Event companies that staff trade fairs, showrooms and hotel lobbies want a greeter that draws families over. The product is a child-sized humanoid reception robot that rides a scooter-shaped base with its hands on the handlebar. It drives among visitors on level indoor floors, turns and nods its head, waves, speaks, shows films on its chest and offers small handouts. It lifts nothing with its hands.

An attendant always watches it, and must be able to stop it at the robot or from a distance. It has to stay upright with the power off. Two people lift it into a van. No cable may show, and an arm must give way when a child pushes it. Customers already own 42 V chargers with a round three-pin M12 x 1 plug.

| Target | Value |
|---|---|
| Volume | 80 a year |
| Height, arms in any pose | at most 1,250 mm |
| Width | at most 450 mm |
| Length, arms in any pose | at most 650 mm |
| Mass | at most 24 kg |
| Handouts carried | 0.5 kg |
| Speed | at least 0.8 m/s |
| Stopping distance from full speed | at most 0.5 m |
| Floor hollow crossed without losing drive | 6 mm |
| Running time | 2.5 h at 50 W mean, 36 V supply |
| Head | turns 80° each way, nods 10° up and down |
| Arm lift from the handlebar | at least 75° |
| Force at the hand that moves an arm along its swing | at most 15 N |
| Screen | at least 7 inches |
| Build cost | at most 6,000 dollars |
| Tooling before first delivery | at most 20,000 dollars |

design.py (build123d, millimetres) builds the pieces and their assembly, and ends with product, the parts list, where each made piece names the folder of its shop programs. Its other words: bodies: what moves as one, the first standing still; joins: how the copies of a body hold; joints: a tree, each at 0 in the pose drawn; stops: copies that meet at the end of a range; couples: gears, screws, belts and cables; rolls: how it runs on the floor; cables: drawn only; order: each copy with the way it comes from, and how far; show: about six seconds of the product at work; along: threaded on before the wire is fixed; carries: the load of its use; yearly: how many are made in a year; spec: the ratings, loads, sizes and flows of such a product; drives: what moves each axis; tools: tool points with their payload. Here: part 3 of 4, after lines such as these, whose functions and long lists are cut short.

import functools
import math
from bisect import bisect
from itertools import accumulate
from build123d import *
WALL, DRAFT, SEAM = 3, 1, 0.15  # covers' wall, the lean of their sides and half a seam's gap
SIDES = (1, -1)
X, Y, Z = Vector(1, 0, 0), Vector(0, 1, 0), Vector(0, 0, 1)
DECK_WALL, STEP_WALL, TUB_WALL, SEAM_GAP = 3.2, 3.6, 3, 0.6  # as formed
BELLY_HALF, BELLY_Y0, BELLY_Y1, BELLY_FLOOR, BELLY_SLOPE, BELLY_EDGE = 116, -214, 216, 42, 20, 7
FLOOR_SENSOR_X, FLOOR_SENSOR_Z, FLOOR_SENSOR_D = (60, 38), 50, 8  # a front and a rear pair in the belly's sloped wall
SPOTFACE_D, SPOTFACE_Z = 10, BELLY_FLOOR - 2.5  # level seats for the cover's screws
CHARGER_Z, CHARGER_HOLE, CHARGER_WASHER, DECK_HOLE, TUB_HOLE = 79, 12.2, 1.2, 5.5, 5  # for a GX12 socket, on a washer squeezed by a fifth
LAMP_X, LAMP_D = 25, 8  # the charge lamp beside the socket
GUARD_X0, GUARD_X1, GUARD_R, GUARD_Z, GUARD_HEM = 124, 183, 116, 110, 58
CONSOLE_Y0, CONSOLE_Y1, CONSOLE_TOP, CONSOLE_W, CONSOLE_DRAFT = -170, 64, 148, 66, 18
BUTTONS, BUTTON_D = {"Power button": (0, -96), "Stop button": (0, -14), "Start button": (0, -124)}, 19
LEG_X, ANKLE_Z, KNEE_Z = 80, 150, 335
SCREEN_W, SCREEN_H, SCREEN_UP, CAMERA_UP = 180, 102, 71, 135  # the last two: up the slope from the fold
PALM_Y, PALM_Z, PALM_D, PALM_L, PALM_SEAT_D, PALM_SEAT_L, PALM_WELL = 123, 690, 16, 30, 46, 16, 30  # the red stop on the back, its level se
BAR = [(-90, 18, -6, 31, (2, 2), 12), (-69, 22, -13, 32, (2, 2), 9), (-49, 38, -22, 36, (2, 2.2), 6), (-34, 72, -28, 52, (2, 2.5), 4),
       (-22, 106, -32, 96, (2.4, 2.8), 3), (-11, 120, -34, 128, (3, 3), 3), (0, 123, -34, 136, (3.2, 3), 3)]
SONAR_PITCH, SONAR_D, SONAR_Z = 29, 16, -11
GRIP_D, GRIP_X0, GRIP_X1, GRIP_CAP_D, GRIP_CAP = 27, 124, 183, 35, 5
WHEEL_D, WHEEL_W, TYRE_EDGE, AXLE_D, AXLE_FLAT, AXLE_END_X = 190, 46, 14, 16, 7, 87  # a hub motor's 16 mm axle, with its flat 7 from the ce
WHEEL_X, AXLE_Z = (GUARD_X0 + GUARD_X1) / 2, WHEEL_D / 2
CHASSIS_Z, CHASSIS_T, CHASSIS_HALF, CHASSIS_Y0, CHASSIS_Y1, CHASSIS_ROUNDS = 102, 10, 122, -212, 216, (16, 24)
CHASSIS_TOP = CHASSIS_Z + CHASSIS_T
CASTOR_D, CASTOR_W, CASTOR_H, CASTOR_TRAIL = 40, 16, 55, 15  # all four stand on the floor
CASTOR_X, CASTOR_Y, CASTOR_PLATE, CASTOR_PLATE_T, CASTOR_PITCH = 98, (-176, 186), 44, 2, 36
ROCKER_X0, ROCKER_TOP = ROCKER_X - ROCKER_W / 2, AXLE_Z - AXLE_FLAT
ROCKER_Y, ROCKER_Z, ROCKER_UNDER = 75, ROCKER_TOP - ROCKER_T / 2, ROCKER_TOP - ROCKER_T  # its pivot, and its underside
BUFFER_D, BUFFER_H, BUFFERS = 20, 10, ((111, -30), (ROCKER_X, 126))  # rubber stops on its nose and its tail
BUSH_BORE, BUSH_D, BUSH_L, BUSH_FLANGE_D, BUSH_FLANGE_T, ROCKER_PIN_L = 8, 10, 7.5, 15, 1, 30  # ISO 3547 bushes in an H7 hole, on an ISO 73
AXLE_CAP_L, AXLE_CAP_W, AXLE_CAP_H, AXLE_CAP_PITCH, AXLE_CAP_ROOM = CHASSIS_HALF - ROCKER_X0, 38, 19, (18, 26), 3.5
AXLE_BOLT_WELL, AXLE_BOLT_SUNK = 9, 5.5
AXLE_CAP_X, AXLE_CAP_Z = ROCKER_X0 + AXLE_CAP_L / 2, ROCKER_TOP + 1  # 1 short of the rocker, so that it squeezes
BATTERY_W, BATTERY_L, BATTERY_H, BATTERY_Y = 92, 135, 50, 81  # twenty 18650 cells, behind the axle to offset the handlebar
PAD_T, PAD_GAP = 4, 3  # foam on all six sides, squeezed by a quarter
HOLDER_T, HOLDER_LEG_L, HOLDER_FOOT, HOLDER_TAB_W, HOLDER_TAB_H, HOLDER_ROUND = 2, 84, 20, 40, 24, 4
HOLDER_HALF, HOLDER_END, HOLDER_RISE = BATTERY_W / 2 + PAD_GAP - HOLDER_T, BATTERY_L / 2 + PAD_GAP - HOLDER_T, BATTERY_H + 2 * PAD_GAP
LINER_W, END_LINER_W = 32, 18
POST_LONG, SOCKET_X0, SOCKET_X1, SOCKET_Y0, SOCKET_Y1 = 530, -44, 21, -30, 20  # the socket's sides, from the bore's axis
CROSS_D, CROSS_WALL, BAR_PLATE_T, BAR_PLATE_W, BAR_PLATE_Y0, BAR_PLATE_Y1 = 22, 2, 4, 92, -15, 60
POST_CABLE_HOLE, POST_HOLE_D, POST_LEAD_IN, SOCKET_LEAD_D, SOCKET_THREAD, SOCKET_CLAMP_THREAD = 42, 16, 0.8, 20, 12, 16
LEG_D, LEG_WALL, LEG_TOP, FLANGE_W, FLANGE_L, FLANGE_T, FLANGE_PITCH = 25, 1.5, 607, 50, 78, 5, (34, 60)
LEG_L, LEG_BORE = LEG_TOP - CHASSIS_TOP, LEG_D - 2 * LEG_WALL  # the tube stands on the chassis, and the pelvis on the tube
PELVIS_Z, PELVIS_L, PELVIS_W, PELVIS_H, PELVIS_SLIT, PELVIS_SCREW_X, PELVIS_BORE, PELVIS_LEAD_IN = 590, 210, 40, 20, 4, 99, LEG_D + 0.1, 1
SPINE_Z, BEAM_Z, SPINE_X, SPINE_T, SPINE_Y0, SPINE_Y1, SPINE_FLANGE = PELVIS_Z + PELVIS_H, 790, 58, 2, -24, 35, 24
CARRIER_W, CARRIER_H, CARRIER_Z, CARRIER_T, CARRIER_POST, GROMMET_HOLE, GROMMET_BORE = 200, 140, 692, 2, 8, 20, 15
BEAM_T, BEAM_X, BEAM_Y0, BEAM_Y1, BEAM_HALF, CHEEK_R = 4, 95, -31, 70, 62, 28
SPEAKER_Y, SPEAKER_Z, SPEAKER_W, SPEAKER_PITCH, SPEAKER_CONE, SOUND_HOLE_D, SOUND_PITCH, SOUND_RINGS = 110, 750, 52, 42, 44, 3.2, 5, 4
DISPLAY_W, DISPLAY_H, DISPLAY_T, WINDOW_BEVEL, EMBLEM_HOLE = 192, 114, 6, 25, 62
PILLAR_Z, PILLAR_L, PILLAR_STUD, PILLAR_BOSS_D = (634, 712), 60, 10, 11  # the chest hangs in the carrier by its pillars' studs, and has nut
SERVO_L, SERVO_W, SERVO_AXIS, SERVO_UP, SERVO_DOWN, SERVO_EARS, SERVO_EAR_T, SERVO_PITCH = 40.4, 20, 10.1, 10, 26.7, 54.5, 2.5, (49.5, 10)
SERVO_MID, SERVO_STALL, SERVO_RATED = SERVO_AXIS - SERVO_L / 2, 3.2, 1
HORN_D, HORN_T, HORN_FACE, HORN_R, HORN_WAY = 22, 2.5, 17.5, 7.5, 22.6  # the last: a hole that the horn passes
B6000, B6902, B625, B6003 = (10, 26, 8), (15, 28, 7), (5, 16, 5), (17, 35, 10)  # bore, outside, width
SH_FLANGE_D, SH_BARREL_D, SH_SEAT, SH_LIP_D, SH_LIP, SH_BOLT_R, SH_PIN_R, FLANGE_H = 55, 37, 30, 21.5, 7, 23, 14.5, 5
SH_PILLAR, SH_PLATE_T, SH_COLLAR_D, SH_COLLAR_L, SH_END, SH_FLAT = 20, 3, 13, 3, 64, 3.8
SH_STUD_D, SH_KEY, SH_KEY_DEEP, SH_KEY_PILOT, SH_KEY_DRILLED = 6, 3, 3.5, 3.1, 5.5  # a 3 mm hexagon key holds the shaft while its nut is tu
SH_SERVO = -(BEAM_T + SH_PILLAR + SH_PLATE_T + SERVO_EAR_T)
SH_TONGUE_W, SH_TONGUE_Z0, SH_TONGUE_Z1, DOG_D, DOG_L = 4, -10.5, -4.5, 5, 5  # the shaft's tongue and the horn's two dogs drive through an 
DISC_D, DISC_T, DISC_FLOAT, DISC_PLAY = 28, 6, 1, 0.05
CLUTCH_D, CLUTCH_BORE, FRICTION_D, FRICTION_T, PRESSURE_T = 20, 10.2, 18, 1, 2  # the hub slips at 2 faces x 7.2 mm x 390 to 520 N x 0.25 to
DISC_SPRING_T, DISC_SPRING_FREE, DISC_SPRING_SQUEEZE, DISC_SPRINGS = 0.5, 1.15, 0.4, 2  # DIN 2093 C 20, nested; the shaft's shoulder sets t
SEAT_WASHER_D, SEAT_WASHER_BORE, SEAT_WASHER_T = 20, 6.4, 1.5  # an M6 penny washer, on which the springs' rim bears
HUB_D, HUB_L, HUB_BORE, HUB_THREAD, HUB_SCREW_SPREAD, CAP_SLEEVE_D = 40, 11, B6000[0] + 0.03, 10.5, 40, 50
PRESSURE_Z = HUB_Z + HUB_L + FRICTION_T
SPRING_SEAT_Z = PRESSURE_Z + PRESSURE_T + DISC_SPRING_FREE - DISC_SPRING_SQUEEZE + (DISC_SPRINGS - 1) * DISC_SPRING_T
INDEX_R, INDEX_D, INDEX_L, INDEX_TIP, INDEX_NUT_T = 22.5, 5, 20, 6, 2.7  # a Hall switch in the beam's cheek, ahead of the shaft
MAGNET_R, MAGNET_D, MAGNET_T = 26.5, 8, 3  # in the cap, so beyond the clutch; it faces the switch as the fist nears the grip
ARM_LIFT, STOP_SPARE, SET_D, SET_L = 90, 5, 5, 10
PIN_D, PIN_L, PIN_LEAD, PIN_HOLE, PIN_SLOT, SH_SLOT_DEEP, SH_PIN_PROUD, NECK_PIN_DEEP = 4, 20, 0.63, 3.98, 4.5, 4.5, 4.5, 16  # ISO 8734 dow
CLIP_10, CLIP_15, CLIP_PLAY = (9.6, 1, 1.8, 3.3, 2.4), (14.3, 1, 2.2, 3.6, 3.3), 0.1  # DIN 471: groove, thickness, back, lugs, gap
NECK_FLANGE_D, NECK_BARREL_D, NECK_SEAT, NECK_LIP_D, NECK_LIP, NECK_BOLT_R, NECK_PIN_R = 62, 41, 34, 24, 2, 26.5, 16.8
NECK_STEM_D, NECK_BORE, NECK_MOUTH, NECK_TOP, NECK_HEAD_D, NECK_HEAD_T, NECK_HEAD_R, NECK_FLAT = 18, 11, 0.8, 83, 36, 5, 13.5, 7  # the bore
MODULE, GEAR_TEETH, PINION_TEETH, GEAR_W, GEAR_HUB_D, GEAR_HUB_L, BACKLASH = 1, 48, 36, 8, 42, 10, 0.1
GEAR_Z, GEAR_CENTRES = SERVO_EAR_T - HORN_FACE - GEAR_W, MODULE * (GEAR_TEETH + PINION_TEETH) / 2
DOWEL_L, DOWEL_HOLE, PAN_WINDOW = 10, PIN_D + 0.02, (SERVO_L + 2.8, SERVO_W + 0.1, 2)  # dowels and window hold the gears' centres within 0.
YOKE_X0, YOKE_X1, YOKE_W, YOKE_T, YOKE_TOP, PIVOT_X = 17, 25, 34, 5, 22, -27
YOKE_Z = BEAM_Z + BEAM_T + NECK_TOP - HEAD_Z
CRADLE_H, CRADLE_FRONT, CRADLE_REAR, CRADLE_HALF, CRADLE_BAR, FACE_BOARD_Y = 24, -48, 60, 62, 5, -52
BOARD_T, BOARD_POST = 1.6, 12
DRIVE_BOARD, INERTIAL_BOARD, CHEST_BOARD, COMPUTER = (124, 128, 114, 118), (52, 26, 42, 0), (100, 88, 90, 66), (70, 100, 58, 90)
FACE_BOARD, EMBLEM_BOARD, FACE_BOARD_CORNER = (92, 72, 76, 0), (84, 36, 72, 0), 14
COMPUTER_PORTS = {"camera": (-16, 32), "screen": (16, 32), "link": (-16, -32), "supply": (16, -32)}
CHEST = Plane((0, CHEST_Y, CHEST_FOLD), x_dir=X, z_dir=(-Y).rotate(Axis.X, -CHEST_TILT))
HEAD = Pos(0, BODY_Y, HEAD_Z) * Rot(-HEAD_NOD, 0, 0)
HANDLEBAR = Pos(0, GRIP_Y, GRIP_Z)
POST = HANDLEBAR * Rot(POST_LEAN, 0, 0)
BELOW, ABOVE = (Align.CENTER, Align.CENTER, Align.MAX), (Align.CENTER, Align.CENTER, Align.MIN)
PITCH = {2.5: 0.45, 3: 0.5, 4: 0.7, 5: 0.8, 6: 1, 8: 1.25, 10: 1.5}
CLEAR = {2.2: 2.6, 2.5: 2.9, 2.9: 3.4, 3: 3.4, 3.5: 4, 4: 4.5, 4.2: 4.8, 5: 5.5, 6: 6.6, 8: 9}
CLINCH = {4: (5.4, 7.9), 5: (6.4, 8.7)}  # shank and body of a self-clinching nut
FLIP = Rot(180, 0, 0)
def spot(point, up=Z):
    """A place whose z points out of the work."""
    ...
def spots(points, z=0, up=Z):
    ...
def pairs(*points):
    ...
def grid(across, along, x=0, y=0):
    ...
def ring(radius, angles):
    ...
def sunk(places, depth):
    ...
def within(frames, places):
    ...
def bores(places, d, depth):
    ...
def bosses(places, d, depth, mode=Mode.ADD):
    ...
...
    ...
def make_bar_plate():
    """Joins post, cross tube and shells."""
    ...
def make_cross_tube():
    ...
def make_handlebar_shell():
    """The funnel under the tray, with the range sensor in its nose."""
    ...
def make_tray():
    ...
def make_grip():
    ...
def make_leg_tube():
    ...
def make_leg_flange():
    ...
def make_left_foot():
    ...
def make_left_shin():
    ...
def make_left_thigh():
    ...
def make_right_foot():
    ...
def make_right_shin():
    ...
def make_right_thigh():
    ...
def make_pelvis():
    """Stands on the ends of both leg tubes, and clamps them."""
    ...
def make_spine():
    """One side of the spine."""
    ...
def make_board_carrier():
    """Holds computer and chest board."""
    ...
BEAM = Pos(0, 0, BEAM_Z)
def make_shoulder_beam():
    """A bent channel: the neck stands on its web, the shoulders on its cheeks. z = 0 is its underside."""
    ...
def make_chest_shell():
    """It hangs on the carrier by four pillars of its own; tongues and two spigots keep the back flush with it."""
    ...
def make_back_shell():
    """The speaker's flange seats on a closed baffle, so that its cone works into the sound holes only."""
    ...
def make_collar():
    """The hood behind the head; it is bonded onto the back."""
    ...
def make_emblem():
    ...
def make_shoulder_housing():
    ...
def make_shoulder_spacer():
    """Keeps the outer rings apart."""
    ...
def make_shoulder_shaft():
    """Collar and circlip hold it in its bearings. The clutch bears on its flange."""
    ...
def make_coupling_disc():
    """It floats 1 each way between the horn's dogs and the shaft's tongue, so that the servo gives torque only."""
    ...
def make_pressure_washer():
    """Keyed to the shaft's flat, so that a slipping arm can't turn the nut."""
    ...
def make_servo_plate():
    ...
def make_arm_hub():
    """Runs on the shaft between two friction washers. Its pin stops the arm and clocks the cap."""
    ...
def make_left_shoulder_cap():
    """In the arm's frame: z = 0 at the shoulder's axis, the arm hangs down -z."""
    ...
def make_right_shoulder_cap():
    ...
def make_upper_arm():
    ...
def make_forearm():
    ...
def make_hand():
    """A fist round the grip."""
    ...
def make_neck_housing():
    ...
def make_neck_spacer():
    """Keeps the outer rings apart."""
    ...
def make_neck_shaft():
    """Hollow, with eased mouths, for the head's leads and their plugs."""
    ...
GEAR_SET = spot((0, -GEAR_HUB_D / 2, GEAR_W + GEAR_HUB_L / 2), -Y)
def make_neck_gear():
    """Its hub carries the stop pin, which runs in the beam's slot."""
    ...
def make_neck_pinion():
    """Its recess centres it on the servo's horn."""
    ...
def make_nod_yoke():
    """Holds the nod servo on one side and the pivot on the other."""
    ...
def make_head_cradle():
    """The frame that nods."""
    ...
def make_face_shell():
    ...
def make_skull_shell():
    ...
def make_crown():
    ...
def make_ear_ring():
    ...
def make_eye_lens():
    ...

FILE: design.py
# ---------------------------------------------------------------- Circuit boards, bare


def board(size, corner=3, holes=None):
    with BuildPart() as laminate:
        with BuildSketch():
            RectangleRounded(*size[:2], corner)
        extrude(amount=BOARD_T)
        bores(spots(holes or grid(*size[2:]), BOARD_T), 3.2, BOARD_T)
    return laminate.part


def make_drive_board():
    return board(DRIVE_BOARD, holes=DRIVE_HOLES)


def make_inertial_board():
    return board(INERTIAL_BOARD)


def make_chest_board():
    return board(CHEST_BOARD)


def make_face_board():
    return board(FACE_BOARD, FACE_BOARD_CORNER)


def make_emblem_board():
    return board(EMBLEM_BOARD)


# ---------------------------------------------------------------- Bought: fasteners and bearings


def shank(d, length):
    turned((0, 0), (d, 0), (d, 0.12 * d - length), (0.76 * d, -length), (0, -length))


def cross_recess(d, top):
    block(-0.45 * d, 0.45 * d, -0.1 * d, 0.1 * d, top - 0.4 * d, top, Mode.SUBTRACT)
    block(-0.1 * d, 0.1 * d, -0.45 * d, 0.45 * d, top - 0.4 * d, top, Mode.SUBTRACT)

@functools.cache
def make_screw(standard, d, length):
    key = {2.5: 2, 3: 2.5, 4: 3, 5: 4, 6: 5}.get(d)
    with BuildPart() as screw:
        if standard == "TAPPING":
            turned((0, -length), (0.2 * d, -length), (d, 0.8 * d - length), (d, 0), (1.9 * d, 0), (1.9 * d, 0.48 * d), (1.24 * d, 0.83 * d), (0, 0.83 * d))
            cross_recess(d, 0.83 * d)
            return screw.part
        shank(d, length)
        if standard == "ISO4762":
            head = {2.5: 4.5, 3: 5.5, 4: 7, 5: 8.5, 6: 10}[d]
            turned((0, 0), (head, 0), (head, 0.9 * d), (0.9 * head, d), (0, d))
            hexagon(key, 0.45 * d, d, Mode.SUBTRACT)
        elif standard == "ISO7380":
            turned((0, 0), (1.9 * d, 0), (1.9 * d, 0.08 * d), (1.72 * d, 0.22 * d), (0.78 * d, 0.55 * d), (0, 0.55 * d))
            hexagon(0.62 * d, 0.2 * d, d, Mode.SUBTRACT)
        elif standard == "ISO10642":
            Cone(d / 2, 1.12 * d, 0.62 * d, align=BELOW)
            hexagon(key - 1, -0.44 * d, 0, Mode.SUBTRACT)
        else:
            hexagon(d / 2, -0.45 * d, 0, Mode.SUBTRACT)
    return screw.part


def make_lock_nut(d):
    across, flats, height = {4: (7, 3.2, 5), 5: (8, 4.7, 6.2), 6: (10, 5.2, 7)}[d]
    with BuildPart() as nut:
        hexagon(across, 0, flats)
        turned((0, flats), (0.94 * across, flats), (0.8 * across, height), (0, height))
        bores([FLIP], d, height)
    return nut.part


def make_disc_spring():
    """As squeezed. Its bore lies toward the pressure washer, so that the shaft centres it while it is still free."""
    high = DISC_SPRING_FREE - DISC_SPRING_SQUEEZE
    with BuildPart() as disc:
        turned((CLUTCH_BORE, 0), (CLUTCH_BORE + 1, 0), (CLUTCH_D - 1, high - DISC_SPRING_T), (CLUTCH_D, high - DISC_SPRING_T), (CLUTCH_D, high),
               (CLUTCH_D - 1, high), (CLUTCH_BORE + 1, DISC_SPRING_T), (CLUTCH_BORE, DISC_SPRING_T))
    return disc.part


def make_rocker_pin():
    """An ISO 7379 shoulder screw; z = 0 is the end of its shoulder."""
    top = ROCKER_PIN_L + 5.5
    with BuildPart() as pin:
        turned((0, -11), (4.8, -11), (6, -10.4), (6, -2.6), (4.6, -2.6), (4.6, 0), (BUSH_BORE - 0.5, 0), (BUSH_BORE, 0.25), (BUSH_BORE, ROCKER_PIN_L), (13, ROCKER_PIN_L), (13, top - 0.5), (12, top), (0, top))
        hexagon(4, top - 3.3, top, Mode.SUBTRACT)
    return pin.part


def make_rocker_bush():
    """As pressed in, with its running play; z = 0 is under its flange."""
    end, bore = BUSH_FLANGE_T - BUSH_L, BUSH_BORE + 0.04
    with BuildPart() as bush:
        turned((bore, end), (BUSH_D - 0.9, end), (BUSH_D, end + 0.8), (BUSH_D, 0), (BUSH_FLANGE_D, 0), (BUSH_FLANGE_D, BUSH_FLANGE_T), (bore + 0.6, BUSH_FLANGE_T), (bore, BUSH_FLANGE_T - 0.3))
    return bush.part


def make_buffer():
    with BuildPart() as buffer:
        Cone(BUFFER_D / 2, 0.78 * BUFFER_D / 2, BUFFER_H, align=ABOVE)
        fillet(buffer.edges().group_by(Axis.Z)[-1], 3)
    return buffer.part


def make_index_magnet():
    with BuildPart() as magnet:
        Cylinder(MAGNET_D / 2, MAGNET_T, align=ABOVE)
        chamfer(magnet.edges().filter_by(GeomType.CIRCLE), 0.15)
    return magnet.part


def make_sleeve(outside, bore, z0, z1):
    with BuildPart() as sleeve:
        turned((bore, z0), (outside, z0), (outside, z1), (bore, z1))
    return sleeve.part


def make_clinch_nut(d):
    neck, outside = CLINCH[d]
    with BuildPart() as nut:
        turned((d, -0.9), (neck, -0.9), (neck, 0), (outside, 0), (outside, 2), (d, 2))
    return nut.part


def make_standoff(d, length, stud=0):
    with BuildPart() as post:
        hexagon({3: 5.5, 4: 7}[d], 0, length)
        if stud:
            shank(d, stud)
        bores([Pos(0, 0, length)], d, 2 * d if stud else length)
    return post.part


def make_chest_pillar():
    end = PILLAR_L + PILLAR_STUD
    with BuildPart() as pillar:
        hexagon(7, 0, PILLAR_L)
        shank(4, PILLAR_STUD)
        turned((0, PILLAR_L), (4, PILLAR_L), (4, end - 0.5), (3, end), (0, end))
    return pillar.part


def make_pin(length):
    with BuildPart() as pin:
        with Locations((0, 0, PIN_LEAD)):
            Cylinder(PIN_D / 2, length - PIN_LEAD, align=ABOVE)
        fillet(pin.edges().sort_by(Axis.Z)[-1], 0.08 * PIN_D)  # the end that is struck
        Cone(PIN_D / 2 - PIN_LEAD * math.tan(math.radians(15)), PIN_D / 2, PIN_LEAD, align=ABOVE)
    return pin.part


def make_inner_ring(size):
    bore, outside, width = size
    return make_sleeve(bore + 0.32 * (outside - bore), bore, 0, width)


def make_outer_ring(size):
    """With its balls and shields."""
    bore, outside, width = size
    balls, race = bore + 0.32 * (outside - bore) + 0.2, outside - 0.22 * (outside - bore)
    with BuildPart() as outer:
        turned((balls, 0.3), (race, 0.3), (race, 0), (outside, 0), (outside, width), (race, width), (race, width - 0.3), (balls, width - 0.3))
    return outer.part


def make_circlip(size):
    groove, t, back, lug, gap = size
    with BuildPart() as clip:
        with BuildSketch():
            with Locations((0, 0.2 * back)):
                Circle(groove / 2 + 0.8 * back)
            with Locations((0, -0.3 * groove)):
                Rectangle(gap + 1.6 * lug, groove, align=(Align.CENTER, Align.MAX))
            Circle(groove / 2 + lug, mode=Mode.INTERSECT)
            Circle(groove / 2, mode=Mode.SUBTRACT)
            Rectangle(gap, 2 * groove, align=(Align.CENTER, Align.MAX), mode=Mode.SUBTRACT)
        extrude(amount=t)
    return clip.part


def make_cable_bush(hole, length):
    """Shields the cables from a cut edge."""
    bore, grip = hole - 2, hole + 0.3
    with BuildPart() as bush:
        turned((bore, -length), (grip - 1, -length), (grip, 1 - length), (grip, 0), (hole + 3, 0), (hole + 3, 2), (bore + 1, 2), (bore, 1))
    return bush.part


def make_grommet():
    hole, bore, rim, t = GROMMET_HOLE, GROMMET_BORE, GROMMET_HOLE + 5, CARRIER_T
    with BuildPart() as grommet:
        turned((bore, -2), (rim - 1, -2), (rim, -1), (rim, 0), (hole, 0), (hole, t), (rim, t), (rim, t + 1), (rim - 1, t + 2), (bore, t + 2))
    return grommet.part


# ---------------------------------------------------------------- Bought: hub motor; z runs outward along the axle

STATOR_D, STATOR_W, SLOTS, MAGNETS, DRUM_D, IRON_D, HUB_SEAT = 124, 22, 27, 30, 150, 139, 11
TOOTH_W, TOOTH_ROOT_D, TOOTH_SHOE_D, SLOT_LINER = 6, 89, 119, 0.2
AXLE_END = AXLE_END_X - WHEEL_X


def make_hub_axle():
    bore, end = B6003[0], HUB_SEAT + B6003[2]
    with BuildPart() as axle:
        turned((9, AXLE_END), (AXLE_D - 1, AXLE_END), (AXLE_D, AXLE_END + 0.5), (AXLE_D, -end - 3), (bore, -end - 3), (bore, -HUB_SEAT), (22, -HUB_SEAT), (22, HUB_SEAT),
               (bore, HUB_SEAT), (bore, end), (0, end), (0, 0), (9, 0))
        block(-AXLE_D, AXLE_D, AXLE_FLAT, AXLE_D, AXLE_END, -end - 6, Mode.SUBTRACT)
    return axle.part


def stator_slots(liner=0):
    """The tapered slots between teeth with parallel sides, less a liner all round."""
    with BuildSketch() as slots:
        Circle(TOOTH_SHOE_D / 2 - liner)
        Circle(TOOTH_ROOT_D / 2 + liner, mode=Mode.SUBTRACT)
        with PolarLocations(STATOR_D / 4, SLOTS, 180 / SLOTS):
            Rectangle(STATOR_D / 2, TOOTH_W + 2 * liner, mode=Mode.SUBTRACT)
    return slots.sketch


@functools.cache
def make_hub_stator():
    with BuildPart() as stator:
        with BuildSketch():
            Circle(STATOR_D / 2)
            add(stator_slots(), mode=Mode.SUBTRACT)
            with PolarLocations(STATOR_D / 2, SLOTS):
                Rectangle(6, 2, mode=Mode.SUBTRACT)
            Circle(11, mode=Mode.SUBTRACT)
        extrude(amount=STATOR_W / 2, both=True)
        for s in SIDES:
            turned((28, s * 2), (78, s * 2), (78, s * STATOR_W), (28, s * STATOR_W), mode=Mode.SUBTRACT)
    return stator.part


def make_hub_winding():
    with BuildPart() as winding:
        extrude(stator_slots(SLOT_LINER), amount=STATOR_W / 2, both=True)
        for s in SIDES:
            turned((88, s * STATOR_W / 2), (120, s * STATOR_W / 2), (116, s * (STATOR_W / 2 + 5)), (92, s * (STATOR_W / 2 + 5)))
    return winding.part


def make_hub_magnets():
    with BuildPart() as magnets:
        with BuildSketch():
            Circle(IRON_D / 2)
            Circle(STATOR_D / 2 + 0.6, mode=Mode.SUBTRACT)
            with PolarLocations(STATOR_D / 2 + 1, MAGNETS):
                Rectangle(5, 1, mode=Mode.SUBTRACT)
        extrude(amount=STATOR_W / 2 + 1, both=True)
    return magnets.part


def make_hub_drum():
    seat, end = B6003[1], HUB_SEAT + B6003[2]
    with BuildPart() as drum:
        turned((IRON_D, -18), (DRUM_D, -18), (DRUM_D, end), (60, end), (44, end + 2.5), (0, end + 2.5), (0, end + 0.6), (31, end + 0.6), (31, end), (seat, end), (seat, HUB_SEAT + 1), (44, HUB_SEAT + 1), (48, 18), (IRON_D, 18))
    return drum.part


def make_hub_cover():
    seat, end = B6003[1], HUB_SEAT + B6003[2]
    with BuildPart() as cover:
        turned((DRUM_D, -18), (DRUM_D, -end), (60, -end), (44, -end - 2.5), (18, -end - 2.5), (18, -end - 0.6), (31, -end - 0.6), (31, -end), (seat, -end), (seat, -HUB_SEAT - 1), (44, -HUB_SEAT - 1), (48, -18))
        bosses(spots(ring((DRUM_D + IRON_D) / 4 - 1, range(0, 360, 60)), -end), 6.5, 2)  # its screws' heads
    return cover.part


def make_hub_tyre():
    with BuildPart() as tyre:
        with BuildSketch(Plane.XZ) as cord:
            with Locations(((DRUM_D + WHEEL_D) / 4, 0)):
                Rectangle((WHEEL_D - DRUM_D) / 2, WHEEL_W)
            fillet(cord.vertices().group_by(Axis.X)[-1], TYRE_EDGE)
            with Locations((WHEEL_D / 2, -5), (WHEEL_D / 2, 5)):
                Rectangle(5, 2.5, mode=Mode.SUBTRACT)
        revolve(axis=Axis.Z)
    return tyre.part


# ---------------------------------------------------------------- Bought: castor, servo, electrics

CASTOR_AXLE = Vector(CASTOR_TRAIL, 0, CASTOR_D / 2 - CASTOR_H)


def make_castor_head():
    with BuildPart() as head:
        with BuildSketch():
            RectangleRounded(CASTOR_PLATE, CASTOR_PLATE, 5)
        extrude(amount=-CASTOR_PLATE_T)
        turned((0, -CASTOR_PLATE_T), (30, -CASTOR_PLATE_T), (30, -4), (10, -4), (10, -6.4), (15, -6.4), (15, -8.4), (0, -8.4))
        bores(spots(grid(CASTOR_PITCH, CASTOR_PITCH)), CLEAR[4], CASTOR_PLATE_T)
    return head.part


def make_castor_fork():
    inside = CASTOR_W / 2 + 2
    with BuildPart() as fork:
        turned((10.2, -4.2), (30, -4.2), (30, -6.2), (10.2, -6.2))
        for s in SIDES:
            with BuildSketch(Plane.XZ.offset(s * (inside + 1))):
                Polygon((-9, -4.2), (9, -4.2), (CASTOR_AXLE.X + 6, CASTOR_AXLE.Z), (CASTOR_AXLE.X - 6, CASTOR_AXLE.Z), align=None)
                with Locations((CASTOR_AXLE.X, CASTOR_AXLE.Z)):
                    Circle(6.2)
            extrude(amount=1, both=True)
        with Locations(CASTOR_AXLE):
            Cylinder(2.5, 2 * inside + 7, rotation=(90, 0, 0))
    return fork.part


def make_castor_wheel():
    with BuildPart() as wheel:
        with Locations(spot(CASTOR_AXLE, Y)):
            Cylinder(CASTOR_D / 2, CASTOR_W)
            fillet(wheel.edges().filter_by(GeomType.CIRCLE), 4)
            Cylinder(6, CASTOR_W + 3.6)
            Cylinder(2.6, CASTOR_W + 4, mode=Mode.SUBTRACT)
    return wheel.part


def make_servo_case():
    with BuildPart() as case:
        block(SERVO_AXIS - SERVO_L, SERVO_AXIS, -SERVO_W / 2, SERVO_W / 2, -SERVO_DOWN, SERVO_UP)
        fillet(case.edges().filter_by(Axis.Z), 1)
        with BuildSketch():
            with Locations((SERVO_MID, 0)):
                RectangleRounded(SERVO_EARS, SERVO_W, 1.6)
        extrude(amount=SERVO_EAR_T)
        bores(spots(SERVO_HOLES, SERVO_EAR_T), CLEAR[3], SERVO_EAR_T)  # brass eyelets
        bosses([Pos(0, 0, SERVO_UP + 1.6)], 13, 1.6)
        bosses([Pos(-8, 0, SERVO_UP + 1.6)], 10, 1.6)
        bores([Pos(0, 0, SERVO_UP + 1.6)], 6.1, 5)
    return case.part


def make_servo_output():
    """The splined shaft with its aluminium disc horn."""
    under = HORN_FACE - HORN_T
    with BuildPart() as output:
        turned((0, SERVO_UP - 3.3), (5.9, SERVO_UP - 3.3), (5.9, SERVO_UP + 1.8), (9, SERVO_UP + 1.8), (9, under), (HORN_D, under), (HORN_D, HORN_FACE), (0, HORN_FACE))
        bores(spots(HORN_HOLES, HORN_FACE), 2.5, HORN_T)
    return output.part


def make_battery():
    with BuildPart() as pack:
        Box(BATTERY_W, BATTERY_L, BATTERY_H, align=ABOVE)
        fillet(pack.edges().filter_by(Axis.Y), 9)
        chamfer(pack.faces().filter_by(Axis.Y).edges(), 2)
    return pack.part


TAB_PITCH, RELAY_TABS, FUSE_TABS, BUTTON_TABS, BUTTON_PITCH, CONVERTER_H, RECEIVER_H, PORT_H = 14, 36, 28, 37, 4.75, 22, 18, 14
FUSE_TERMINALS = {"feed": (-7, 0), "20 A": (7, 0), "5 A": (7, -10)}


def make_converter():
    """These four hang under the chassis; z = 0 is the face that is screwed on."""
    with BuildPart() as unit:
        block(-20, 20, -21, 21, -CONVERTER_H, 0)
        fillet(unit.edges().filter_by(Axis.Z), 2)
        block(-8, 8, -UNIT_PITCH / 2 - 5, UNIT_PITCH / 2 + 5, -2, 0)
        for x in range(-15, 16, 5):
            block(x - 1, x + 1, -21, 11, -CONVERTER_H, 4 - CONVERTER_H, Mode.SUBTRACT)
        bores(spots(grid(0, UNIT_PITCH)), CLEAR[4], 2)
    return unit.part


def make_stop_receiver():
    with BuildPart() as unit:
        block(-13.5, 13.5, -13, 13, -RECEIVER_H, 0)
        fillet(unit.edges().filter_by(Axis.Z), 2)
        block(-RECEIVER_PITCH / 2 - 5, RECEIVER_PITCH / 2 + 5, -6, 6, -2, 0)
        bosses([Pos(8, 0, -RECEIVER_H)], 7, 18)  # aerial
        bores(spots(grid(RECEIVER_PITCH, 0)), CLEAR[4], 2)
    return unit.part


def make_relay():
    with BuildPart() as unit:
        block(-13, 13, -14, 14, -28, 0)
        block(-6, 6, -RELAY_TAB - 5, 0, -2, 0)
        for x, y in grid(TAB_PITCH, TAB_PITCH):
            block(x - 3.15, x + 3.15, y - 0.4, y + 0.4, -RELAY_TABS, -28)
        bores([Pos(0, -RELAY_TAB, 0)], CLEAR[4], 2)
    return unit.part


def make_fuse_holder():
    with BuildPart() as unit:
        block(-12, 12, -14, 7, -20, 0)
        block(-FUSE_PITCH / 2 - 5, FUSE_PITCH / 2 + 5, -6, 6, -2, 0)
        for z in (-8, -16):
            block(-9.5, 9.5, 7, 15, z - 2.5, z + 2.5)  # the blade fuses
        for x, y in FUSE_TERMINALS.values():
            block(x - 3.15, x + 3.15, y - 0.4, y + 0.4, -FUSE_TABS, -20)
        bores(spots(grid(FUSE_PITCH, 0)), CLEAR[4], 2)
    return unit.part


def make_push_button():
    with BuildPart() as button:
        turned((0, 2.3), (14.5, 2.3), (14.5, 1.6), (15.1, 1.6), (15.1, 2), (20.4, 2), (22, 1.2), (22, 0), (BUTTON_D, 0), (BUTTON_D, -16), (17, -16), (17, -30), (0, -30))
        for x in (-BUTTON_PITCH, 0, BUTTON_PITCH):
            block(x - 0.25, x + 0.25, -1.4, 1.4, -BUTTON_TABS, -30)
    return button.part


def make_palm_stop():
    """z = 0 is its seat on the back."""
    with BuildPart() as stop:
        turned((0, 26), (30, 26), (40, 21), (40, 13), (24, 9), (24, 0), (PALM_D, 0), (PALM_D, -12), (PALM_D - 1, -12), (PALM_D - 1, -PALM_L), (0, -PALM_L))
    return stop.part


def make_panel_nut(across, bore, z0, z1):
    with BuildPart() as nut:
        hexagon(across, z0, z1)
        bores([Pos(0, 0, z1)], bore, z1 - z0)
    return nut.part


def make_charge_socket():
    """z = 0 is the cover's outer face."""
    back = -TUB_WALL - 0.1
    with BuildPart() as socket:
        turned((0, 0), (9.6, 0), (9.6, back + 9.5), (12, back + 9.5), (12, back), (15, back), (15, back - 2), (12, back - 2), (12, back - 6.5), (0, back - 6.5))
        bosses(spots(ring(2.7, (90, 210, 330)), 5), 1, 15 - back)
    return socket.part


LAMP_TABS, LAMP_PITCH, FLOOR_SENSOR_T, FLOOR_SENSOR_H = 14, 3, 4, 9


def make_charge_lamp():
    """z = 0 is the cover's outer face, which may stand 0.2 proud as formed."""
    with BuildPart() as lamp:
        turned((0, 2.6), (3, 2.4), (5, 1.5), (9, 1.5), (10, 0.8), (10, 0.2), (LAMP_D, 0.2), (LAMP_D, -10), (0, -10))
        bosses(spots(grid(LAMP_PITCH, 0), -10), 0.8, LAMP_TABS - 10)
    return lamp.part


def make_floor_sensor():
    """z = 0 is its window, flush with the cover."""
    with BuildPart() as sensor:
        block(-9, 9, -FLOOR_SENSOR_H / 2, FLOOR_SENSOR_H / 2, -TUB_WALL - FLOOR_SENSOR_T, -TUB_WALL)
        Cylinder(FLOOR_SENSOR_D / 2, TUB_WALL, align=BELOW)
        chamfer(sensor.edges().sort_by(Axis.Z)[-1], 0.4)
    return sensor.part


def make_index_switch():
    """z = 0 is the cheek's outer face."""
    with BuildPart() as switch:
        turned((0, INDEX_TIP), (INDEX_D - 1, INDEX_TIP), (INDEX_D, INDEX_TIP - 0.5), (INDEX_D, INDEX_TIP - INDEX_L), (0, INDEX_TIP - INDEX_L))
    return switch.part


def make_display():
    """z = 0 is the glass."""
    with BuildPart() as screen:
        Box(DISPLAY_W, DISPLAY_H, DISPLAY_T, align=BELOW)
        lugs = [(x, y - SCREEN_UP) for x, y in DISPLAY_LUGS]
        for x, y in lugs:
            block(x - 5, x + 5, y * 0.8, y + math.copysign(4, y), -DISPLAY_T - 1, -DISPLAY_T)
        block(-45, 45, -45, -5, -DISPLAY_T - 5, -DISPLAY_T)  # its driver
        bores(spots(lugs, -DISPLAY_T), CLEAR[2.9], 1)
    return screen.part


def make_camera():
    """z = 0 is the front of its board."""
    with BuildPart() as camera:
        block(-25, 25, -4, 4, -1, 0)
        block(-4, 4, -4, 4, 0, CAMERA_BACK - 0.5)
        Cylinder(3.4, CAMERA_BACK + WALL - 0.5, align=ABOVE)
        bores(spots([(x, 0) for x, _ in CAMERA_SCREWS]), CLEAR[2.2], 1)
    return camera.part


def make_computer():
    with BuildPart() as computer:
        add(board(COMPUTER))
        block(-16, 16, -16, 16, BOARD_T, 10)  # heat sink
        for x in range(-12, 13, 4):
            block(x - 1, x + 1, -16, 16, 4, 10, Mode.SUBTRACT)
        for x, y in COMPUTER_PORTS.values():
            block(x - 7.5, x + 7.5, y - 3.5, y + 3.5, BOARD_T, PORT_H)  # upright sockets, which face the open chest
    return computer.part


def make_speaker():
    """z = 0 is the flange's front."""
    with BuildPart() as speaker:
        with BuildSketch():
            RectangleRounded(SPEAKER_W, SPEAKER_W, 5)
        extrude(amount=-1.5)
        turned((0, -1.5), (47, -1.5), (32, -19), (40, -19), (40, -33), (0, -33))
        turned((0, 0), (SPEAKER_CONE, 0), (14, -10), (0, -7), mode=Mode.SUBTRACT)
        bores(spots(grid(SPEAKER_PITCH, SPEAKER_PITCH)), CLEAR[3], 1.5)
    return speaker.part


def make_range_sensor():
    """z = 0 is the front of its two transducers."""
    with BuildPart() as sensor:
        block(-24, 24, -9.5, 9.5, -13.6, -12)
        bosses(spots(grid(SONAR_PITCH, 0)), SONAR_D, 12)
        bores(spots(grid(SONAR_PITCH, 0)), SONAR_D - 3, 1.5)
    return sensor.part


# ---------------------------------------------------------------- Copies

BASE = Pos(0, 0, CHASSIS_Z)
BATTERY = Pos(0, BATTERY_Y, CHASSIS_Z - PAD_GAP - BATTERY_H)
HOLDER = BATTERY * Pos(0, 0, -PAD_GAP)
LINERS = spots(pairs((BATTERY_W / 5, 0))) + [Plane((s * (HOLDER_HALF + HOLDER_T), 0, HOLDER_RISE / 2), Z, -s * X).location for s in SIDES]
END_LINERS = [Plane((0, s * (HOLDER_END + HOLDER_T), HOLDER_TAB_H - END_LINER_W / 2), X, -s * Y).location for s in SIDES]
WHEEL_SIDES = [Rot(0, 0, a) for a in (0, 180)]
PELVIS = Pos(0, 0, PELVIS_Z)
ROCKERS = [Pos(0, 0, ROCKER_Z) * Rot(0, 90 - 90 * s, 0) for s in SIDES]
INDEX_SWITCHES = within(SHOULDERS, [INDEX])
HUB_BEARINGS = within(WHEELS, [Pos(0, 0, HUB_SEAT), Pos(0, 0, -HUB_SEAT - B6003[2])])
SH_BEARINGS = within(SHOULDERS, [Pos(), Pos(0, 0, SH_SEAT - B6000[2])])
NECK_BEARINGS = within([NECK], [Pos(), Pos(0, 0, NECK_SEAT - B6902[2])])
SH_SERVOS = sunk(SHOULDERS, -SH_SERVO)
SERVOS = [*SH_SERVOS, PAN_SERVO, YOKE * NOD_SERVO]
HORNS = [*[frame * Rot(0, 0, 45) for frame in sunk(SH_SHAFTS, -SH_SERVO)], PAN_HORN, HEAD * NOD_SERVO]
DOGS = within(HORNS[:2], spots(HORN_HOLES[::2], HORN_FACE))
PIVOT = spot((PIVOT_X, 0, 0), -X)
BUTTON_PLACES = spots(BUTTONS.values(), CONSOLE_TOP)
SONAR = HANDLEBAR * Plane((0, BAR[-2][2] + 1.5, SONAR_Z), X, -Y).location

# Each screw: its standard, diameter, length and places. Those in metal get medium threadlocker; the axle bolts are tightened to 3 N m.
SCREWS = {
    "Axle bolt": ("ISO4762", 5, 25, spots(AXLE_BOLTS, AXLE_CAP_Z + AXLE_CAP_H - AXLE_BOLT_SUNK)),
    "Hanger screw": ("ISO10642", 5, 20, spots(HANGER_SCREWS, CHASSIS_TOP)),
    "Leg bolt": ("ISO4762", 6, 14, spots(LEG_BOLTS, CHASSIS_TOP + FLANGE_T)),
    "Socket screw": ("ISO10642", 6, 20, spots(SOCKET_SCREWS, CHASSIS_TOP)),
    "Post clamp screw": ("ISO4762", 6, 35, within([SOCKET], SOCKET_CLAMPS)),
    "Post key screw": ("ISO4762", 5, 35, [SOCKET * SOCKET_KEY]),
    "Castor screw": ("ISO4762", 4, 55, spots(FRONT_CASTOR_SCREWS, CASTOR_H - CASTOR_PLATE_T, -Z)),
    "Rear castor screw": ("ISO4762", 4, 30, spots(REAR_CASTOR_SCREWS, CASTOR_H - CASTOR_PLATE_T, -Z)),
    "Guard screw": ("TAPPING", 4.2, 25, spots(GUARD_SCREWS, CHASSIS_Z - WALL, -Z)),
    "Deck screw": ("TAPPING", 4.2, 25, spots(FOOT_SCREWS + CONSOLE_SCREWS, CHASSIS_Z, -Z)),
    "Unit screw": ("ISO4762", 4, 10, spots(HOLDER_SCREWS + UNIT_SCREWS, CHASSIS_Z - 2, -Z)),
    "Base board screw": ("ISO7380", 3, 6, spots(BOARD_POSTS, CHASSIS_Z - BOARD_POST - BOARD_T, -Z)),
    "Cover screw": ("ISO7380", 4, 10, spots(TUB_POSTS, SPOTFACE_Z, -Z)),
    "Handlebar screw": ("TAPPING", 3.5, 16, within([HANDLEBAR], spots(BAR_SCREWS, -CROSS_D / 2 - BAR_PLATE_T - 4, -Z))),
    "Pelvis clamp screw": ("ISO4762", 5, 35, within([PELVIS], PELVIS_CLAMPS)),
    "Pelvis screw": ("ISO4762", 5, 25, spots(SPINE_SCREWS, PELVIS_Z, -Z)),
    "Beam screw": ("ISO4762", 5, 10, spots(SPINE_SCREWS, BEAM_Z + BEAM_T)),
    "Carrier screw": ("ISO7380", 4, 8, within([CARRIER], spots(CARRIER_SCREWS, CARRIER_T))),
    "Chest board screw": ("ISO7380", 3, 6, within([CHEST_BOARD_AT], spots(grid(*CHEST_BOARD[2:]), BOARD_T)) + within([COMPUTER_AT], spots(grid(*COMPUTER[2:]), BOARD_T))),
    "Shell screw": ("ISO4762", 4, 10, within([CARRIER], spots(SHELL_SCREWS, CARRIER_T + WALL))),
    "Seam screw": ("TAPPING", 3.5, 16, sunk(SEAM_SCREWS, -WALL)),
    "Display screw": ("TAPPING", 2.9, 8, within([CHEST.location], spots(DISPLAY_LUGS, -WALL - DISPLAY_T - 1, -Z))),
    "Camera screw": ("TAPPING", 2.2, 6, within([CHEST.location], spots(CAMERA_SCREWS, -WALL - CAMERA_BACK - 1, -Z))),
    "Emblem board screw": ("TAPPING", 2.9, 9.5, within([EMBLEM_BOARD_AT], spots(grid(*EMBLEM_BOARD[2:]), 0, -Z))),
    "Speaker screw": ("TAPPING", 2.9, 9.5, within([SPEAKER], spots(grid(SPEAKER_PITCH, SPEAKER_PITCH), -1.5, -Z))),
    "Shoulder screw": ("ISO7380", 4, 16, within(SHOULDERS, spots(SH_BOLTS, FLANGE_H))),
    "Servo plate screw": ("ISO7380", 4, 10, within(SH_SERVOS, spots(SH_BOLTS, SERVO_EAR_T, -Z))),
    "Servo screw": ("ISO4762", 3, 6, within(SERVOS[:3], spots(SERVO_HOLES, 0, -Z))),
    "Shoulder horn screw": ("ISO4762", 2.5, 8, sunk(DOGS, -DOG_L)),
    "Hub screw": ("ISO4762", 4, 14, [hub * seat for hub, seats in zip(SH_HUBS, HUB_SEATS) for seat in seats]),
    "Cap screw": ("TAPPING", 3.5, 13, within(ARMS, CAP_SCREWS)),
    "Elbow screw": ("TAPPING", 2.9, 9.5, within(ARMS, [ELBOW_SCREW])),
    "Wrist screw": ("TAPPING", 3.5, 13, within(ARMS, WRIST_SCREWS)),
    "Neck screw": ("ISO4762", 4, 12, within([NECK], spots(NECK_BOLTS, FLANGE_H))),
    "Gear set screw": ("ISO4026", SET_D, SET_L, [NECK * Pos(0, GEAR_HUB_D / 2 - NECK_FLAT - SET_L, GEAR_Z) * GEAR_SET]),
    "Pinion screw": ("ISO4762", 2.5, 12, within([PAN_HORN], spots(HORN_HOLES, HORN_FACE + GEAR_W))),
    "Yoke screw": ("ISO4762", 3, 10, within([YOKE], spots(YOKE_BOLTS, YOKE_Z + YOKE_T))),
    "Nod servo screw": ("TAPPING", 2.9, 9.5, within(SERVOS[3:], spots(SERVO_HOLES, SERVO_EAR_T))),
    "Nod horn screw": ("ISO4762", 2.5, 8, within(HORNS[3:], spots(HORN_HOLES, HORN_FACE + CRADLE_BAR))),
    "Pivot screw": ("ISO4762", 5, 22, sunk([YOKE * PIVOT], -B625[2])),
    "Face board screw": ("TAPPING", 2.9, 9.5, within([HEAD * FACE_BOARD_AT], spots(grid(*FACE_BOARD[2:]), BOARD_T))),
    "Head screw": ("TAPPING", 3.5, 13, within([HEAD], FACE_SCREWS + SKULL_SCREWS)),
}


def screws(name):
    *size, places = SCREWS[name]
    return copies(make_screw(*size), places)


def copies(piece, places):
    return [place * piece for place in places]


if __name__ == "__main__":
    assembly = Compound(children=[
        BASE * make_chassis(),  # Chassis-1
        *copies(make_rocker_hanger(), HANGERS),  # Rocker hanger
        *copies(make_rocker(), ROCKERS),  # Rocker
        *copies(make_rocker_bush(), within(ROCKERS, ROCKER_EYES)),  # Rocker bush
        *copies(make_rocker_pin(), within(HANGERS, [HANGER_SEAT])),  # Rocker pin
        *copies(make_buffer(), spots([(s * x, y) for s in SIDES for x, y in BUFFERS], ROCKER_TOP)),  # Rocker buffer

        *copies(make_axle_cap(), spots(pairs((AXLE_CAP_X, 0)), AXLE_CAP_Z)),  # Axle cap
        *copies(make_hub_axle(), WHEELS),  # Hub axle
        *copies(make_hub_stator(), WHEELS),  # Hub stator
        *copies(make_hub_winding(), WHEELS),  # Hub winding
        *copies(make_hub_magnets(), WHEELS),  # Hub magnets
        *copies(make_hub_drum(), WHEELS),  # Hub drum
        *copies(make_hub_cover(), WHEELS),  # Hub cover
        *copies(make_hub_tyre(), WHEELS),  # Hub tyre
        *copies(make_inner_ring(B6003), HUB_BEARINGS),  # Hub bearing inner
        *copies(make_outer_ring(B6003), HUB_BEARINGS),  # Hub bearing outer
        *copies(make_castor_housing(), spots(CASTORS[:2])),  # Castor housing
        *copies(make_castor_cup(), spots(CASTORS[2:])),  # Castor cup
        *copies(make_castor_head(), CASTOR_HEADS),  # Castor head
        *copies(make_castor_fork(), CASTOR_HEADS),  # Castor fork
        *copies(make_castor_wheel(), CASTOR_HEADS),  # Castor wheel
        BATTERY * make_battery(),  # Battery-1
        HOLDER * make_battery_holder(),  # Battery holder-1
        *copies(make_battery_liner(), within([HOLDER], LINERS)),  # Battery liner
        *copies(make_battery_end_liner(), within([HOLDER], END_LINERS)),  # Battery end liner
        BATTERY * Pos(0, 0, BATTERY_H + PAD_GAP - PAD_T) * make_battery_pad(),  # Battery pad-1
        DRIVE * make_drive_board(),  # Drive board-1
        INERTIAL * make_inertial_board(),  # Inertial board-1
        *copies(make_standoff(3, BOARD_POST, 6), spots(BOARD_POSTS, CHASSIS_Z, -Z)),  # Board post
        BASE * Pos(*CONVERTER_AT) * make_converter(),  # Converter-1
        BASE * Pos(*RELAY_AT) * make_relay(),  # Relay-1
        BASE * Pos(*FUSE_AT) * make_fuse_holder(),  # Fuse holder-1
        BASE * Pos(*RECEIVER_AT) * make_stop_receiver(),  # Stop receiver-1
        *copies(make_standoff(4, CHASSIS_Z - BELLY_FLOOR, 8), spots(TUB_POSTS, CHASSIS_Z, -Z)),  # Cover post
        make_bottom_cover(),  # Bottom cover-1
        CHARGER * make_charge_socket(),  # Charge socket-1
        CHARGER * make_sleeve(16, 12.2, CHARGER_WASHER - 1.5, CHARGER_WASHER),  # Charge socket washer-1
        CHARGER * Pos(0, 0, CHARGER_WASHER) * make_panel_nut(14, 12, 0, 2),  # Charge socket nut-1
        CHARGE_LAMP * make_charge_lamp(),  # Charge lamp-1
        CHARGE_LAMP * make_panel_nut(10, LAMP_D, -TUB_WALL - 2, -TUB_WALL),  # Charge lamp nut-1
        *copies(make_floor_sensor(), FLOOR_SENSORS),  # Floor sensor
        make_deck(),  # Deck-1
        *copies(make_wheel_guard(), sunk(WHEEL_SIDES, -GUARD_Z)),  # Wheel guard
        *copies(make_wheel_box(), WHEEL_SIDES),  # Wheel box
        make_console(),  # Console-1
        BUTTON_PLACES[0] * make_push_button(),  # Power button-1
        BUTTON_PLACES[1] * make_push_button(),  # Stop button-1
        BUTTON_PLACES[2] * make_push_button(),  # Start button-1
        *copies(make_panel_nut(22, BUTTON_D, -WALL - 3, -WALL), BUTTON_PLACES),  # Button nut
        SOCKET * make_post_socket(),  # Post socket-1
        POST * Pos(0, 0, -POST_LONG) * make_post(),  # Post-1
        POST * Pos(0, 0, -POST_LONG) * POST_HOLE * make_cable_bush(POST_HOLE_D, 5),  # Post grommet-1
        HANDLEBAR * Pos(0, 0, -CROSS_D / 2 - BAR_PLATE_T) * make_bar_plate(),  # Bar plate-1
        HANDLEBAR * make_cross_tube(),  # Cross tube-1
        HANDLEBAR * make_handlebar_shell(),  # Handlebar shell-1
        HANDLEBAR * make_tray(),  # Tray-1
        SONAR * make_range_sensor(),  # Range sensor-1
        *copies(make_grip(), [HANDLEBAR * spot((s * GRIP_X0, 0, 0), s * X) for s in SIDES]),  # Grip
        *copies(make_leg_flange(), spots(pairs((LEG_X, 0)), CHASSIS_TOP)),  # Leg flange
        *copies(make_leg_tube(), spots(pairs((LEG_X, 0)), LEG_TOP - LEG_L)),  # Leg tube
        make_left_foot(),  # Left foot-1
        make_left_shin(),  # Left shin-1
        make_left_thigh(),  # Left thigh-1
        make_right_foot(),  # Right foot-1
        make_right_shin(),  # Right shin-1
        make_right_thigh(),  # Right thigh-1
        PELVIS * make_pelvis(),  # Pelvis-1
        *copies(make_spine(), SPINES),  # Spine
        *copies(make_clinch_nut(5), within(SPINES, SPINE_ENDS)),  # Spine nut
        *copies(make_clinch_nut(4), within(SPINES, SPINE_REAR)),  # Carrier nut
        CARRIER * make_board_carrier(),  # Board carrier-1
        *copies(make_sleeve(4.2, 3, 0, CARRIER_POST), within([CARRIER], spots(grid(*CHEST_BOARD[2:])) + spots(grid(*COMPUTER[2:]), CARRIER_T, -Z))),  # Carrier post
        *copies(make_cable_bush(LEG_BORE, 8), spots(pairs((LEG_X, 0)), PELVIS_Z + PELVIS_H)),  # Leg bush
        *copies(make_grommet(), within([CARRIER], spots(GROMMETS))),  # Grommet
        *copies(make_clinch_nut(4), within([CARRIER], spots(SHELL_SCREWS, 0, -Z))),  # Shell nut
        CHEST_BOARD_AT * make_chest_board(),  # Chest board-1
        COMPUTER_AT * make_computer(),  # Computer-1
        BEAM * make_shoulder_beam(),  # Shoulder beam-1
        make_chest_shell(),  # Chest shell-1
        *copies(make_chest_pillar(), PILLARS),  # Chest pillar
        *copies(make_lock_nut(4), sunk(PILLARS, -PILLAR_L - CARRIER_T)),  # Chest nut
        make_back_shell(),  # Back shell-1
        make_collar(),  # Collar-1
        CHEST.location * Pos(0, SCREEN_UP, -WALL) * make_display(),  # Display-1
        CHEST.location * Pos(0, CAMERA_UP, -WALL - CAMERA_BACK) * make_camera(),  # Camera-1
        EMBLEM * make_emblem(),  # Emblem-1
        EMBLEM_BOARD_AT * make_emblem_board(),  # Emblem board-1
        SPEAKER * make_speaker(),  # Speaker-1
        PALM_STOP * make_palm_stop(),  # Palm stop-1
        PALM_STOP * make_panel_nut(20, PALM_D, -WALL - 3, -WALL),  # Palm stop nut-1
        *copies(make_servo_case(), SERVOS),  # Servo case
        *copies(make_servo_output(), HORNS),  # Servo output
        *copies(make_servo_plate(), sunk(SH_SERVOS, -SERVO_EAR_T)),  # Servo plate
        *copies(make_standoff(4, SH_PILLAR), within(SHOULDERS, spots(SH_BOLTS, -BEAM_T, -Z))),  # Servo pillar
        *copies(make_shoulder_housing(), SHOULDERS),  # Shoulder housing
        *copies(make_inner_ring(B6000), SH_BEARINGS),  # Shoulder bearing inner
        *copies(make_outer_ring(B6000), SH_BEARINGS),  # Shoulder bearing outer
        *copies(make_shoulder_spacer(), sunk(SHOULDERS, -B6000[2])),  # Shoulder spacer
        *copies(make_shoulder_shaft(), SH_SHAFTS),  # Shoulder shaft
        *copies(make_circlip(CLIP_10), sunk(SHOULDERS, CLIP_10[1])),  # Shoulder circlip
        *copies(make_sleeve(DOG_D, 2.7, 0, DOG_L), DOGS),  # Drive dog
        *copies(make_coupling_disc(), sunk(SH_SHAFTS, (DISC_T - SH_TONGUE_Z1 - SH_SERVO - HORN_FACE) / 2)),  # Coupling disc
        *copies(make_sleeve(FRICTION_D, CLUTCH_BORE, 0, FRICTION_T), within(SH_HUBS, [Pos(0, 0, -FRICTION_T), Pos(0, 0, HUB_L)])),  # Friction washer
        *copies(make_pressure_washer(), sunk(SH_SHAFTS, -PRESSURE_Z)),  # Pressure washer
        *copies(make_disc_spring(), within(SH_SHAFTS, [Pos(0, 0, PRESSURE_Z + PRESSURE_T + k * DISC_SPRING_T) for k in range(DISC_SPRINGS)])),  # Disc spring
        *copies(make_sleeve(SEAT_WASHER_D, SEAT_WASHER_BORE, 0, SEAT_WASHER_T), sunk(SH_SHAFTS, -SPRING_SEAT_Z)),  # Seat washer
        *copies(make_lock_nut(SH_STUD_D), sunk(SH_SHAFTS, -SPRING_SEAT_Z - SEAT_WASHER_T)),  # Clutch nut
        *copies(make_index_switch(), INDEX_SWITCHES),  # Index switch
        *copies(make_panel_nut(8, INDEX_D, -BEAM_T - INDEX_NUT_T, -BEAM_T), INDEX_SWITCHES),  # Index nut
        *copies(make_index_magnet(), within(SHOULDERS, [INDEX_MAGNET])),  # Index magnet
        *copies(make_pin(PIN_L), within(SH_HUBS, [SH_PIN * Pos(0, 0, SH_PIN_PROUD) * FLIP]) + [NECK * Pos(0, 0, GEAR_Z - NECK_PIN_DEEP) * NECK_PIN]),  # Stop pin
        *copies(make_arm_hub(), SH_HUBS),  # Arm hub
        ARMS[0] * make_left_shoulder_cap(),  # Left shoulder cap-1
        ARMS[1] * make_right_shoulder_cap(),  # Right shoulder cap-1
        *copies(make_upper_arm(), ARMS),  # Upper arm
        *copies(make_forearm(), ARMS),  # Forearm
        *copies(make_hand(), ARMS),  # Hand
        NECK * make_neck_housing(),  # Neck housing-1
        *copies(make_clinch_nut(4), within([NECK], spots(NECK_BOLTS, -BEAM_T, -Z))),  # Neck nut
        *copies(make_inner_ring(B6902), NECK_BEARINGS),  # Neck bearing inner
        *copies(make_outer_ring(B6902), NECK_BEARINGS),  # Neck bearing outer
        NECK * Pos(0, 0, B6902[2]) * make_neck_spacer(),  # Neck spacer-1
        NECK * make_neck_shaft(),  # Neck shaft-1
        *copies(make_pin(DOWEL_L), within([NECK], spots(NECK_DOWELS, FLANGE_H - DOWEL_L))),  # Neck dowel
        NECK * Pos(0, 0, -CLIP_15[1]) * make_circlip(CLIP_15),  # Neck circlip-1
        NECK * Pos(0, 0, GEAR_Z) * make_neck_gear(),  # Neck gear-1
        PAN_HORN * Pos(0, 0, HORN_FACE) * make_neck_pinion(),  # Neck pinion-1
        YOKE * make_nod_yoke(),  # Nod yoke-1
        YOKE * PIVOT * make_inner_ring(B625),  # Pivot bearing inner-1
        YOKE * PIVOT * make_outer_ring(B625),  # Pivot bearing outer-1
        YOKE * spot((-YOKE_X0, 0, 0), X) * make_lock_nut(5),  # Pivot nut-1
        HEAD * make_head_cradle(),  # Head cradle-1
        HEAD * FACE_BOARD_AT * make_face_board(),  # Face board-1
        HEAD * make_face_shell(),  # Face shell-1
        HEAD * make_skull_shell(),  # Skull shell-1
        HEAD * make_crown(),  # Crown-1
        *copies(make_eye_lens(), within([HEAD], EYES)),  # Eye lens
        *copies(make_ear_ring(), within([HEAD], EARS)),  # Ear ring
        *screws("Axle bolt"),  # Axle bolt
        *screws("Hanger screw"),  # Hanger screw
        *screws("Leg bolt"),  # Leg bolt
        *screws("Socket screw"),  # Socket screw
        *screws("Post clamp screw"),  # Post clamp screw
        *screws("Post key screw"),  # Post key screw
        *screws("Castor screw"),  # Castor screw
        *screws("Rear castor screw"),  # Rear castor screw
        *screws("Guard screw"),  # Guard screw
        *screws("Deck screw"),  # Deck screw
        *screws("Unit screw"),  # Unit screw
        *screws("Base board screw"),  # Base board screw
        *screws("Cover screw"),  # Cover screw
        *screws("Handlebar screw"),  # Handlebar screw
        *screws("Pelvis clamp screw"),  # Pelvis clamp screw
        *screws("Pelvis screw"),  # Pelvis screw
        *screws("Beam screw"),  # Beam screw
        *screws("Carrier screw"),  # Carrier screw
        *screws("Chest board screw"),  # Chest board screw
        *screws("Shell screw"),  # Shell screw
        *screws("Seam screw"),  # Seam screw
        *screws("Display screw"),  # Display screw
        *screws("Camera screw"),  # Camera screw
        *screws("Emblem board screw"),  # Emblem board screw
        *screws("Speaker screw"),  # Speaker screw
        *screws("Shoulder screw"),  # Shoulder screw
        *screws("Servo plate screw"),  # Servo plate screw
        *screws("Servo screw"),  # Servo screw
        *screws("Shoulder horn screw"),  # Shoulder horn screw
        *screws("Hub screw"),  # Hub screw
        *screws("Cap screw"),  # Cap screw
        *screws("Elbow screw"),  # Elbow screw
        *screws("Wrist screw"),  # Wrist screw
        *screws("Neck screw"),  # Neck screw
        *screws("Gear set screw"),  # Gear set screw
        *screws("Pinion screw"),  # Pinion screw
        *screws("Yoke screw"),  # Yoke screw
        *screws("Nod servo screw"),  # Nod servo screw
        *screws("Nod horn screw"),  # Nod horn screw
        *screws("Pivot screw"),  # Pivot screw
        *screws("Face board screw"),  # Face board screw
        *screws("Head screw"),  # Head screw
    ])


# ---------------------------------------------------------------- The product


def named(piece, *numbers):
    """Copies by their numbers; of a screw, all of them if none is given."""
    return [f"{piece}-{n}" for n in numbers or range(1, len(SCREWS[piece][3]) + 1)]


def run(first, count):
    return range(first, first + count)


def at(frame, *point):
    return tuple((frame * Pos(*point)).position)


def way(frame, direction=Z):
    return tuple(Vector(at(frame, *direction)) - frame.position)


def put(names, direction=None, travel=30):
    return {"put": names if isinstance(names, list) else [names], **({"from": tuple(direction), "travel": travel} if direction else {})}


def drive_in(piece, *numbers, well=1):
    """A step for each way that these screws go in, down a well of that depth."""
    _, _, length, places = SCREWS[piece]
    steps = {}
    for name in named(piece, *numbers):
        steps.setdefault(tuple(round(v, 6) + 0.0 for v in way(places[int(name.rpartition("-")[2]) - 1])), []).append(name)
    return [put(names, direction, length + well) for direction, names in steps.items()]


def group(name, steps, direction=None, travel=30):
    return [{"group": name, "steps": steps}, put("@" + name, direction, travel)]


def made(name, material, finish):
    return {name: {"folder": name.lower().replace(" ", "_"), "material": material, "finish": finish}}


def bought(name, material, finish, grams, threads=()):
    return {"bought": name, "material": material, "finish": finish, "grams": grams, **({"threads": list(threads)} if threads else {})}


def thread(male, d, z0, z1, x=0, y=0, pitch=None):
    return {"male": male, "d": d, "pitch": pitch or PITCH[d], "from": [x, y, z0], "to": [x, y, z1]}


def hinge(name, on, point, axis, span=None):
    return {"name": name, "type": "hinge", "on": on, "moves": name, "at": tuple(point), "axis": tuple(axis), **({"range": span} if span else {})}


WHITE, ORANGE, BLACK = "#f2f0ea paint", "#ec5a1c paint", "#17181b paint"
FAMILIES = [
    ("PA12", WHITE, "Chest shell, Back shell, Collar, Face shell, Skull shell, Left shoulder cap, Right shoulder cap, Handlebar shell, Tray, Grip"),
    ("PA12", ORANGE, "Left foot, Right foot, Left shin, Right shin, Left thigh, Right thigh, Upper arm, Forearm, Hand, Ear ring"),
    ("PA12", BLACK, "Console, Crown, Wheel guard"),
    ("PA12", "#17181b plastic", "Wheel box"),
    ("acetal (POM)", "#17181b plastic", "Castor housing, Castor cup"),
    ("PA12", "light grey plastic", "Nod yoke, Head cradle"),
    ("ABS", "#17181b plastic", "Deck, Bottom cover"),
    ("aluminium 6061-T6", "aluminium", "Chassis, Rocker, Rocker hanger, Bar plate, Cross tube, Post socket, Pelvis, Shoulder housing, Shoulder spacer, Arm hub, Neck housing, Neck spacer, Neck gear"),
    ("aluminium 5052-H32", "aluminium", "Spine, Board carrier, Shoulder beam, Servo plate"),
    ("galvanised steel DX51D", "zinc steel", "Battery holder"),
    ("mild steel S235", "zinc steel", "Leg tube, Leg flange"),
    ("steel C45", "blackened steel", "Axle cap"),
    ("free-cutting steel 11SMnPb30", "blackened steel", "Neck shaft"),
    ("stainless steel 304", "stainless steel", "Pressure washer"),
    ("aluminium 6061-T6", "polished aluminium", "Post"),
    ("alloy steel 42CrMo4", "blackened steel", "Shoulder shaft"),
    ("brass C360", "brass", "Neck pinion"),
    ("acetal (POM)", "white plastic", "Coupling disc"),
    ("acrylic", "#7fb4ff plastic", "Eye lens"),
    ("acrylic", "#2f6fd0 plastic", "Emblem"),
    ("foam", "black foam", "Battery pad, Battery liner, Battery end liner"),
    ("FR4", "green", "Drive board, Inertial board, Chest board, Face board, Emblem board"),
]
HUB_MOTOR = "brushless hub motor wheel 190 x 46, 36 V 250 W, 5 N m rated, 12 N m peak, Hall sensors"
CASTOR = "swivel castor 40 x 16, top plate 44 x 44, 30 kg"
SERVO = "serial bus servo standard 65 g, endless, 3.2 N m, 7.4 V, 2.3 A at stall, with torque limit and feedback of angle, current and temperature, with disc horn"
CHARGE = "round charger inlet, M12 x 1, 3 pins, 42 V 3 A"
pieces = {
    **{k: v for material, finish, names in FAMILIES for name in names.split(", ") for k, v in made(name, material, finish).items()},
    **{name: {"bought": f"{standard} {'' if standard == 'TAPPING' else 'M'}{d}x{length}"} for name, (standard, d, length, _) in SCREWS.items()},
    **{f"{joint} bearing {part}": {"bought": f"BEARING {size}"} for joint, size in (("Shoulder", 6000), ("Neck", 6902), ("Pivot", 625)) for part in ("inner", "outer")},
    "Hub axle": bought(HUB_MOTOR, "steel", "steel", 130),
    "Hub stator": bought(HUB_MOTOR, "electrical steel", "dark grey steel", 850),
    "Hub winding": bought(HUB_MOTOR, "copper", "copper", 400),
    "Hub magnets": bought(HUB_MOTOR, "neodymium magnets on steel", "nickel", 480),
    "Hub drum": bought(HUB_MOTOR, "aluminium", "black paint", 350),
    "Hub cover": bought(HUB_MOTOR, "aluminium", "black paint", 150),
    "Hub tyre": bought(HUB_MOTOR, "rubber", "black rubber", 360),
    "Hub bearing inner": bought(HUB_MOTOR, "bearing steel", "steel", 12),
    "Hub bearing outer": bought(HUB_MOTOR, "bearing steel", "steel", 28),
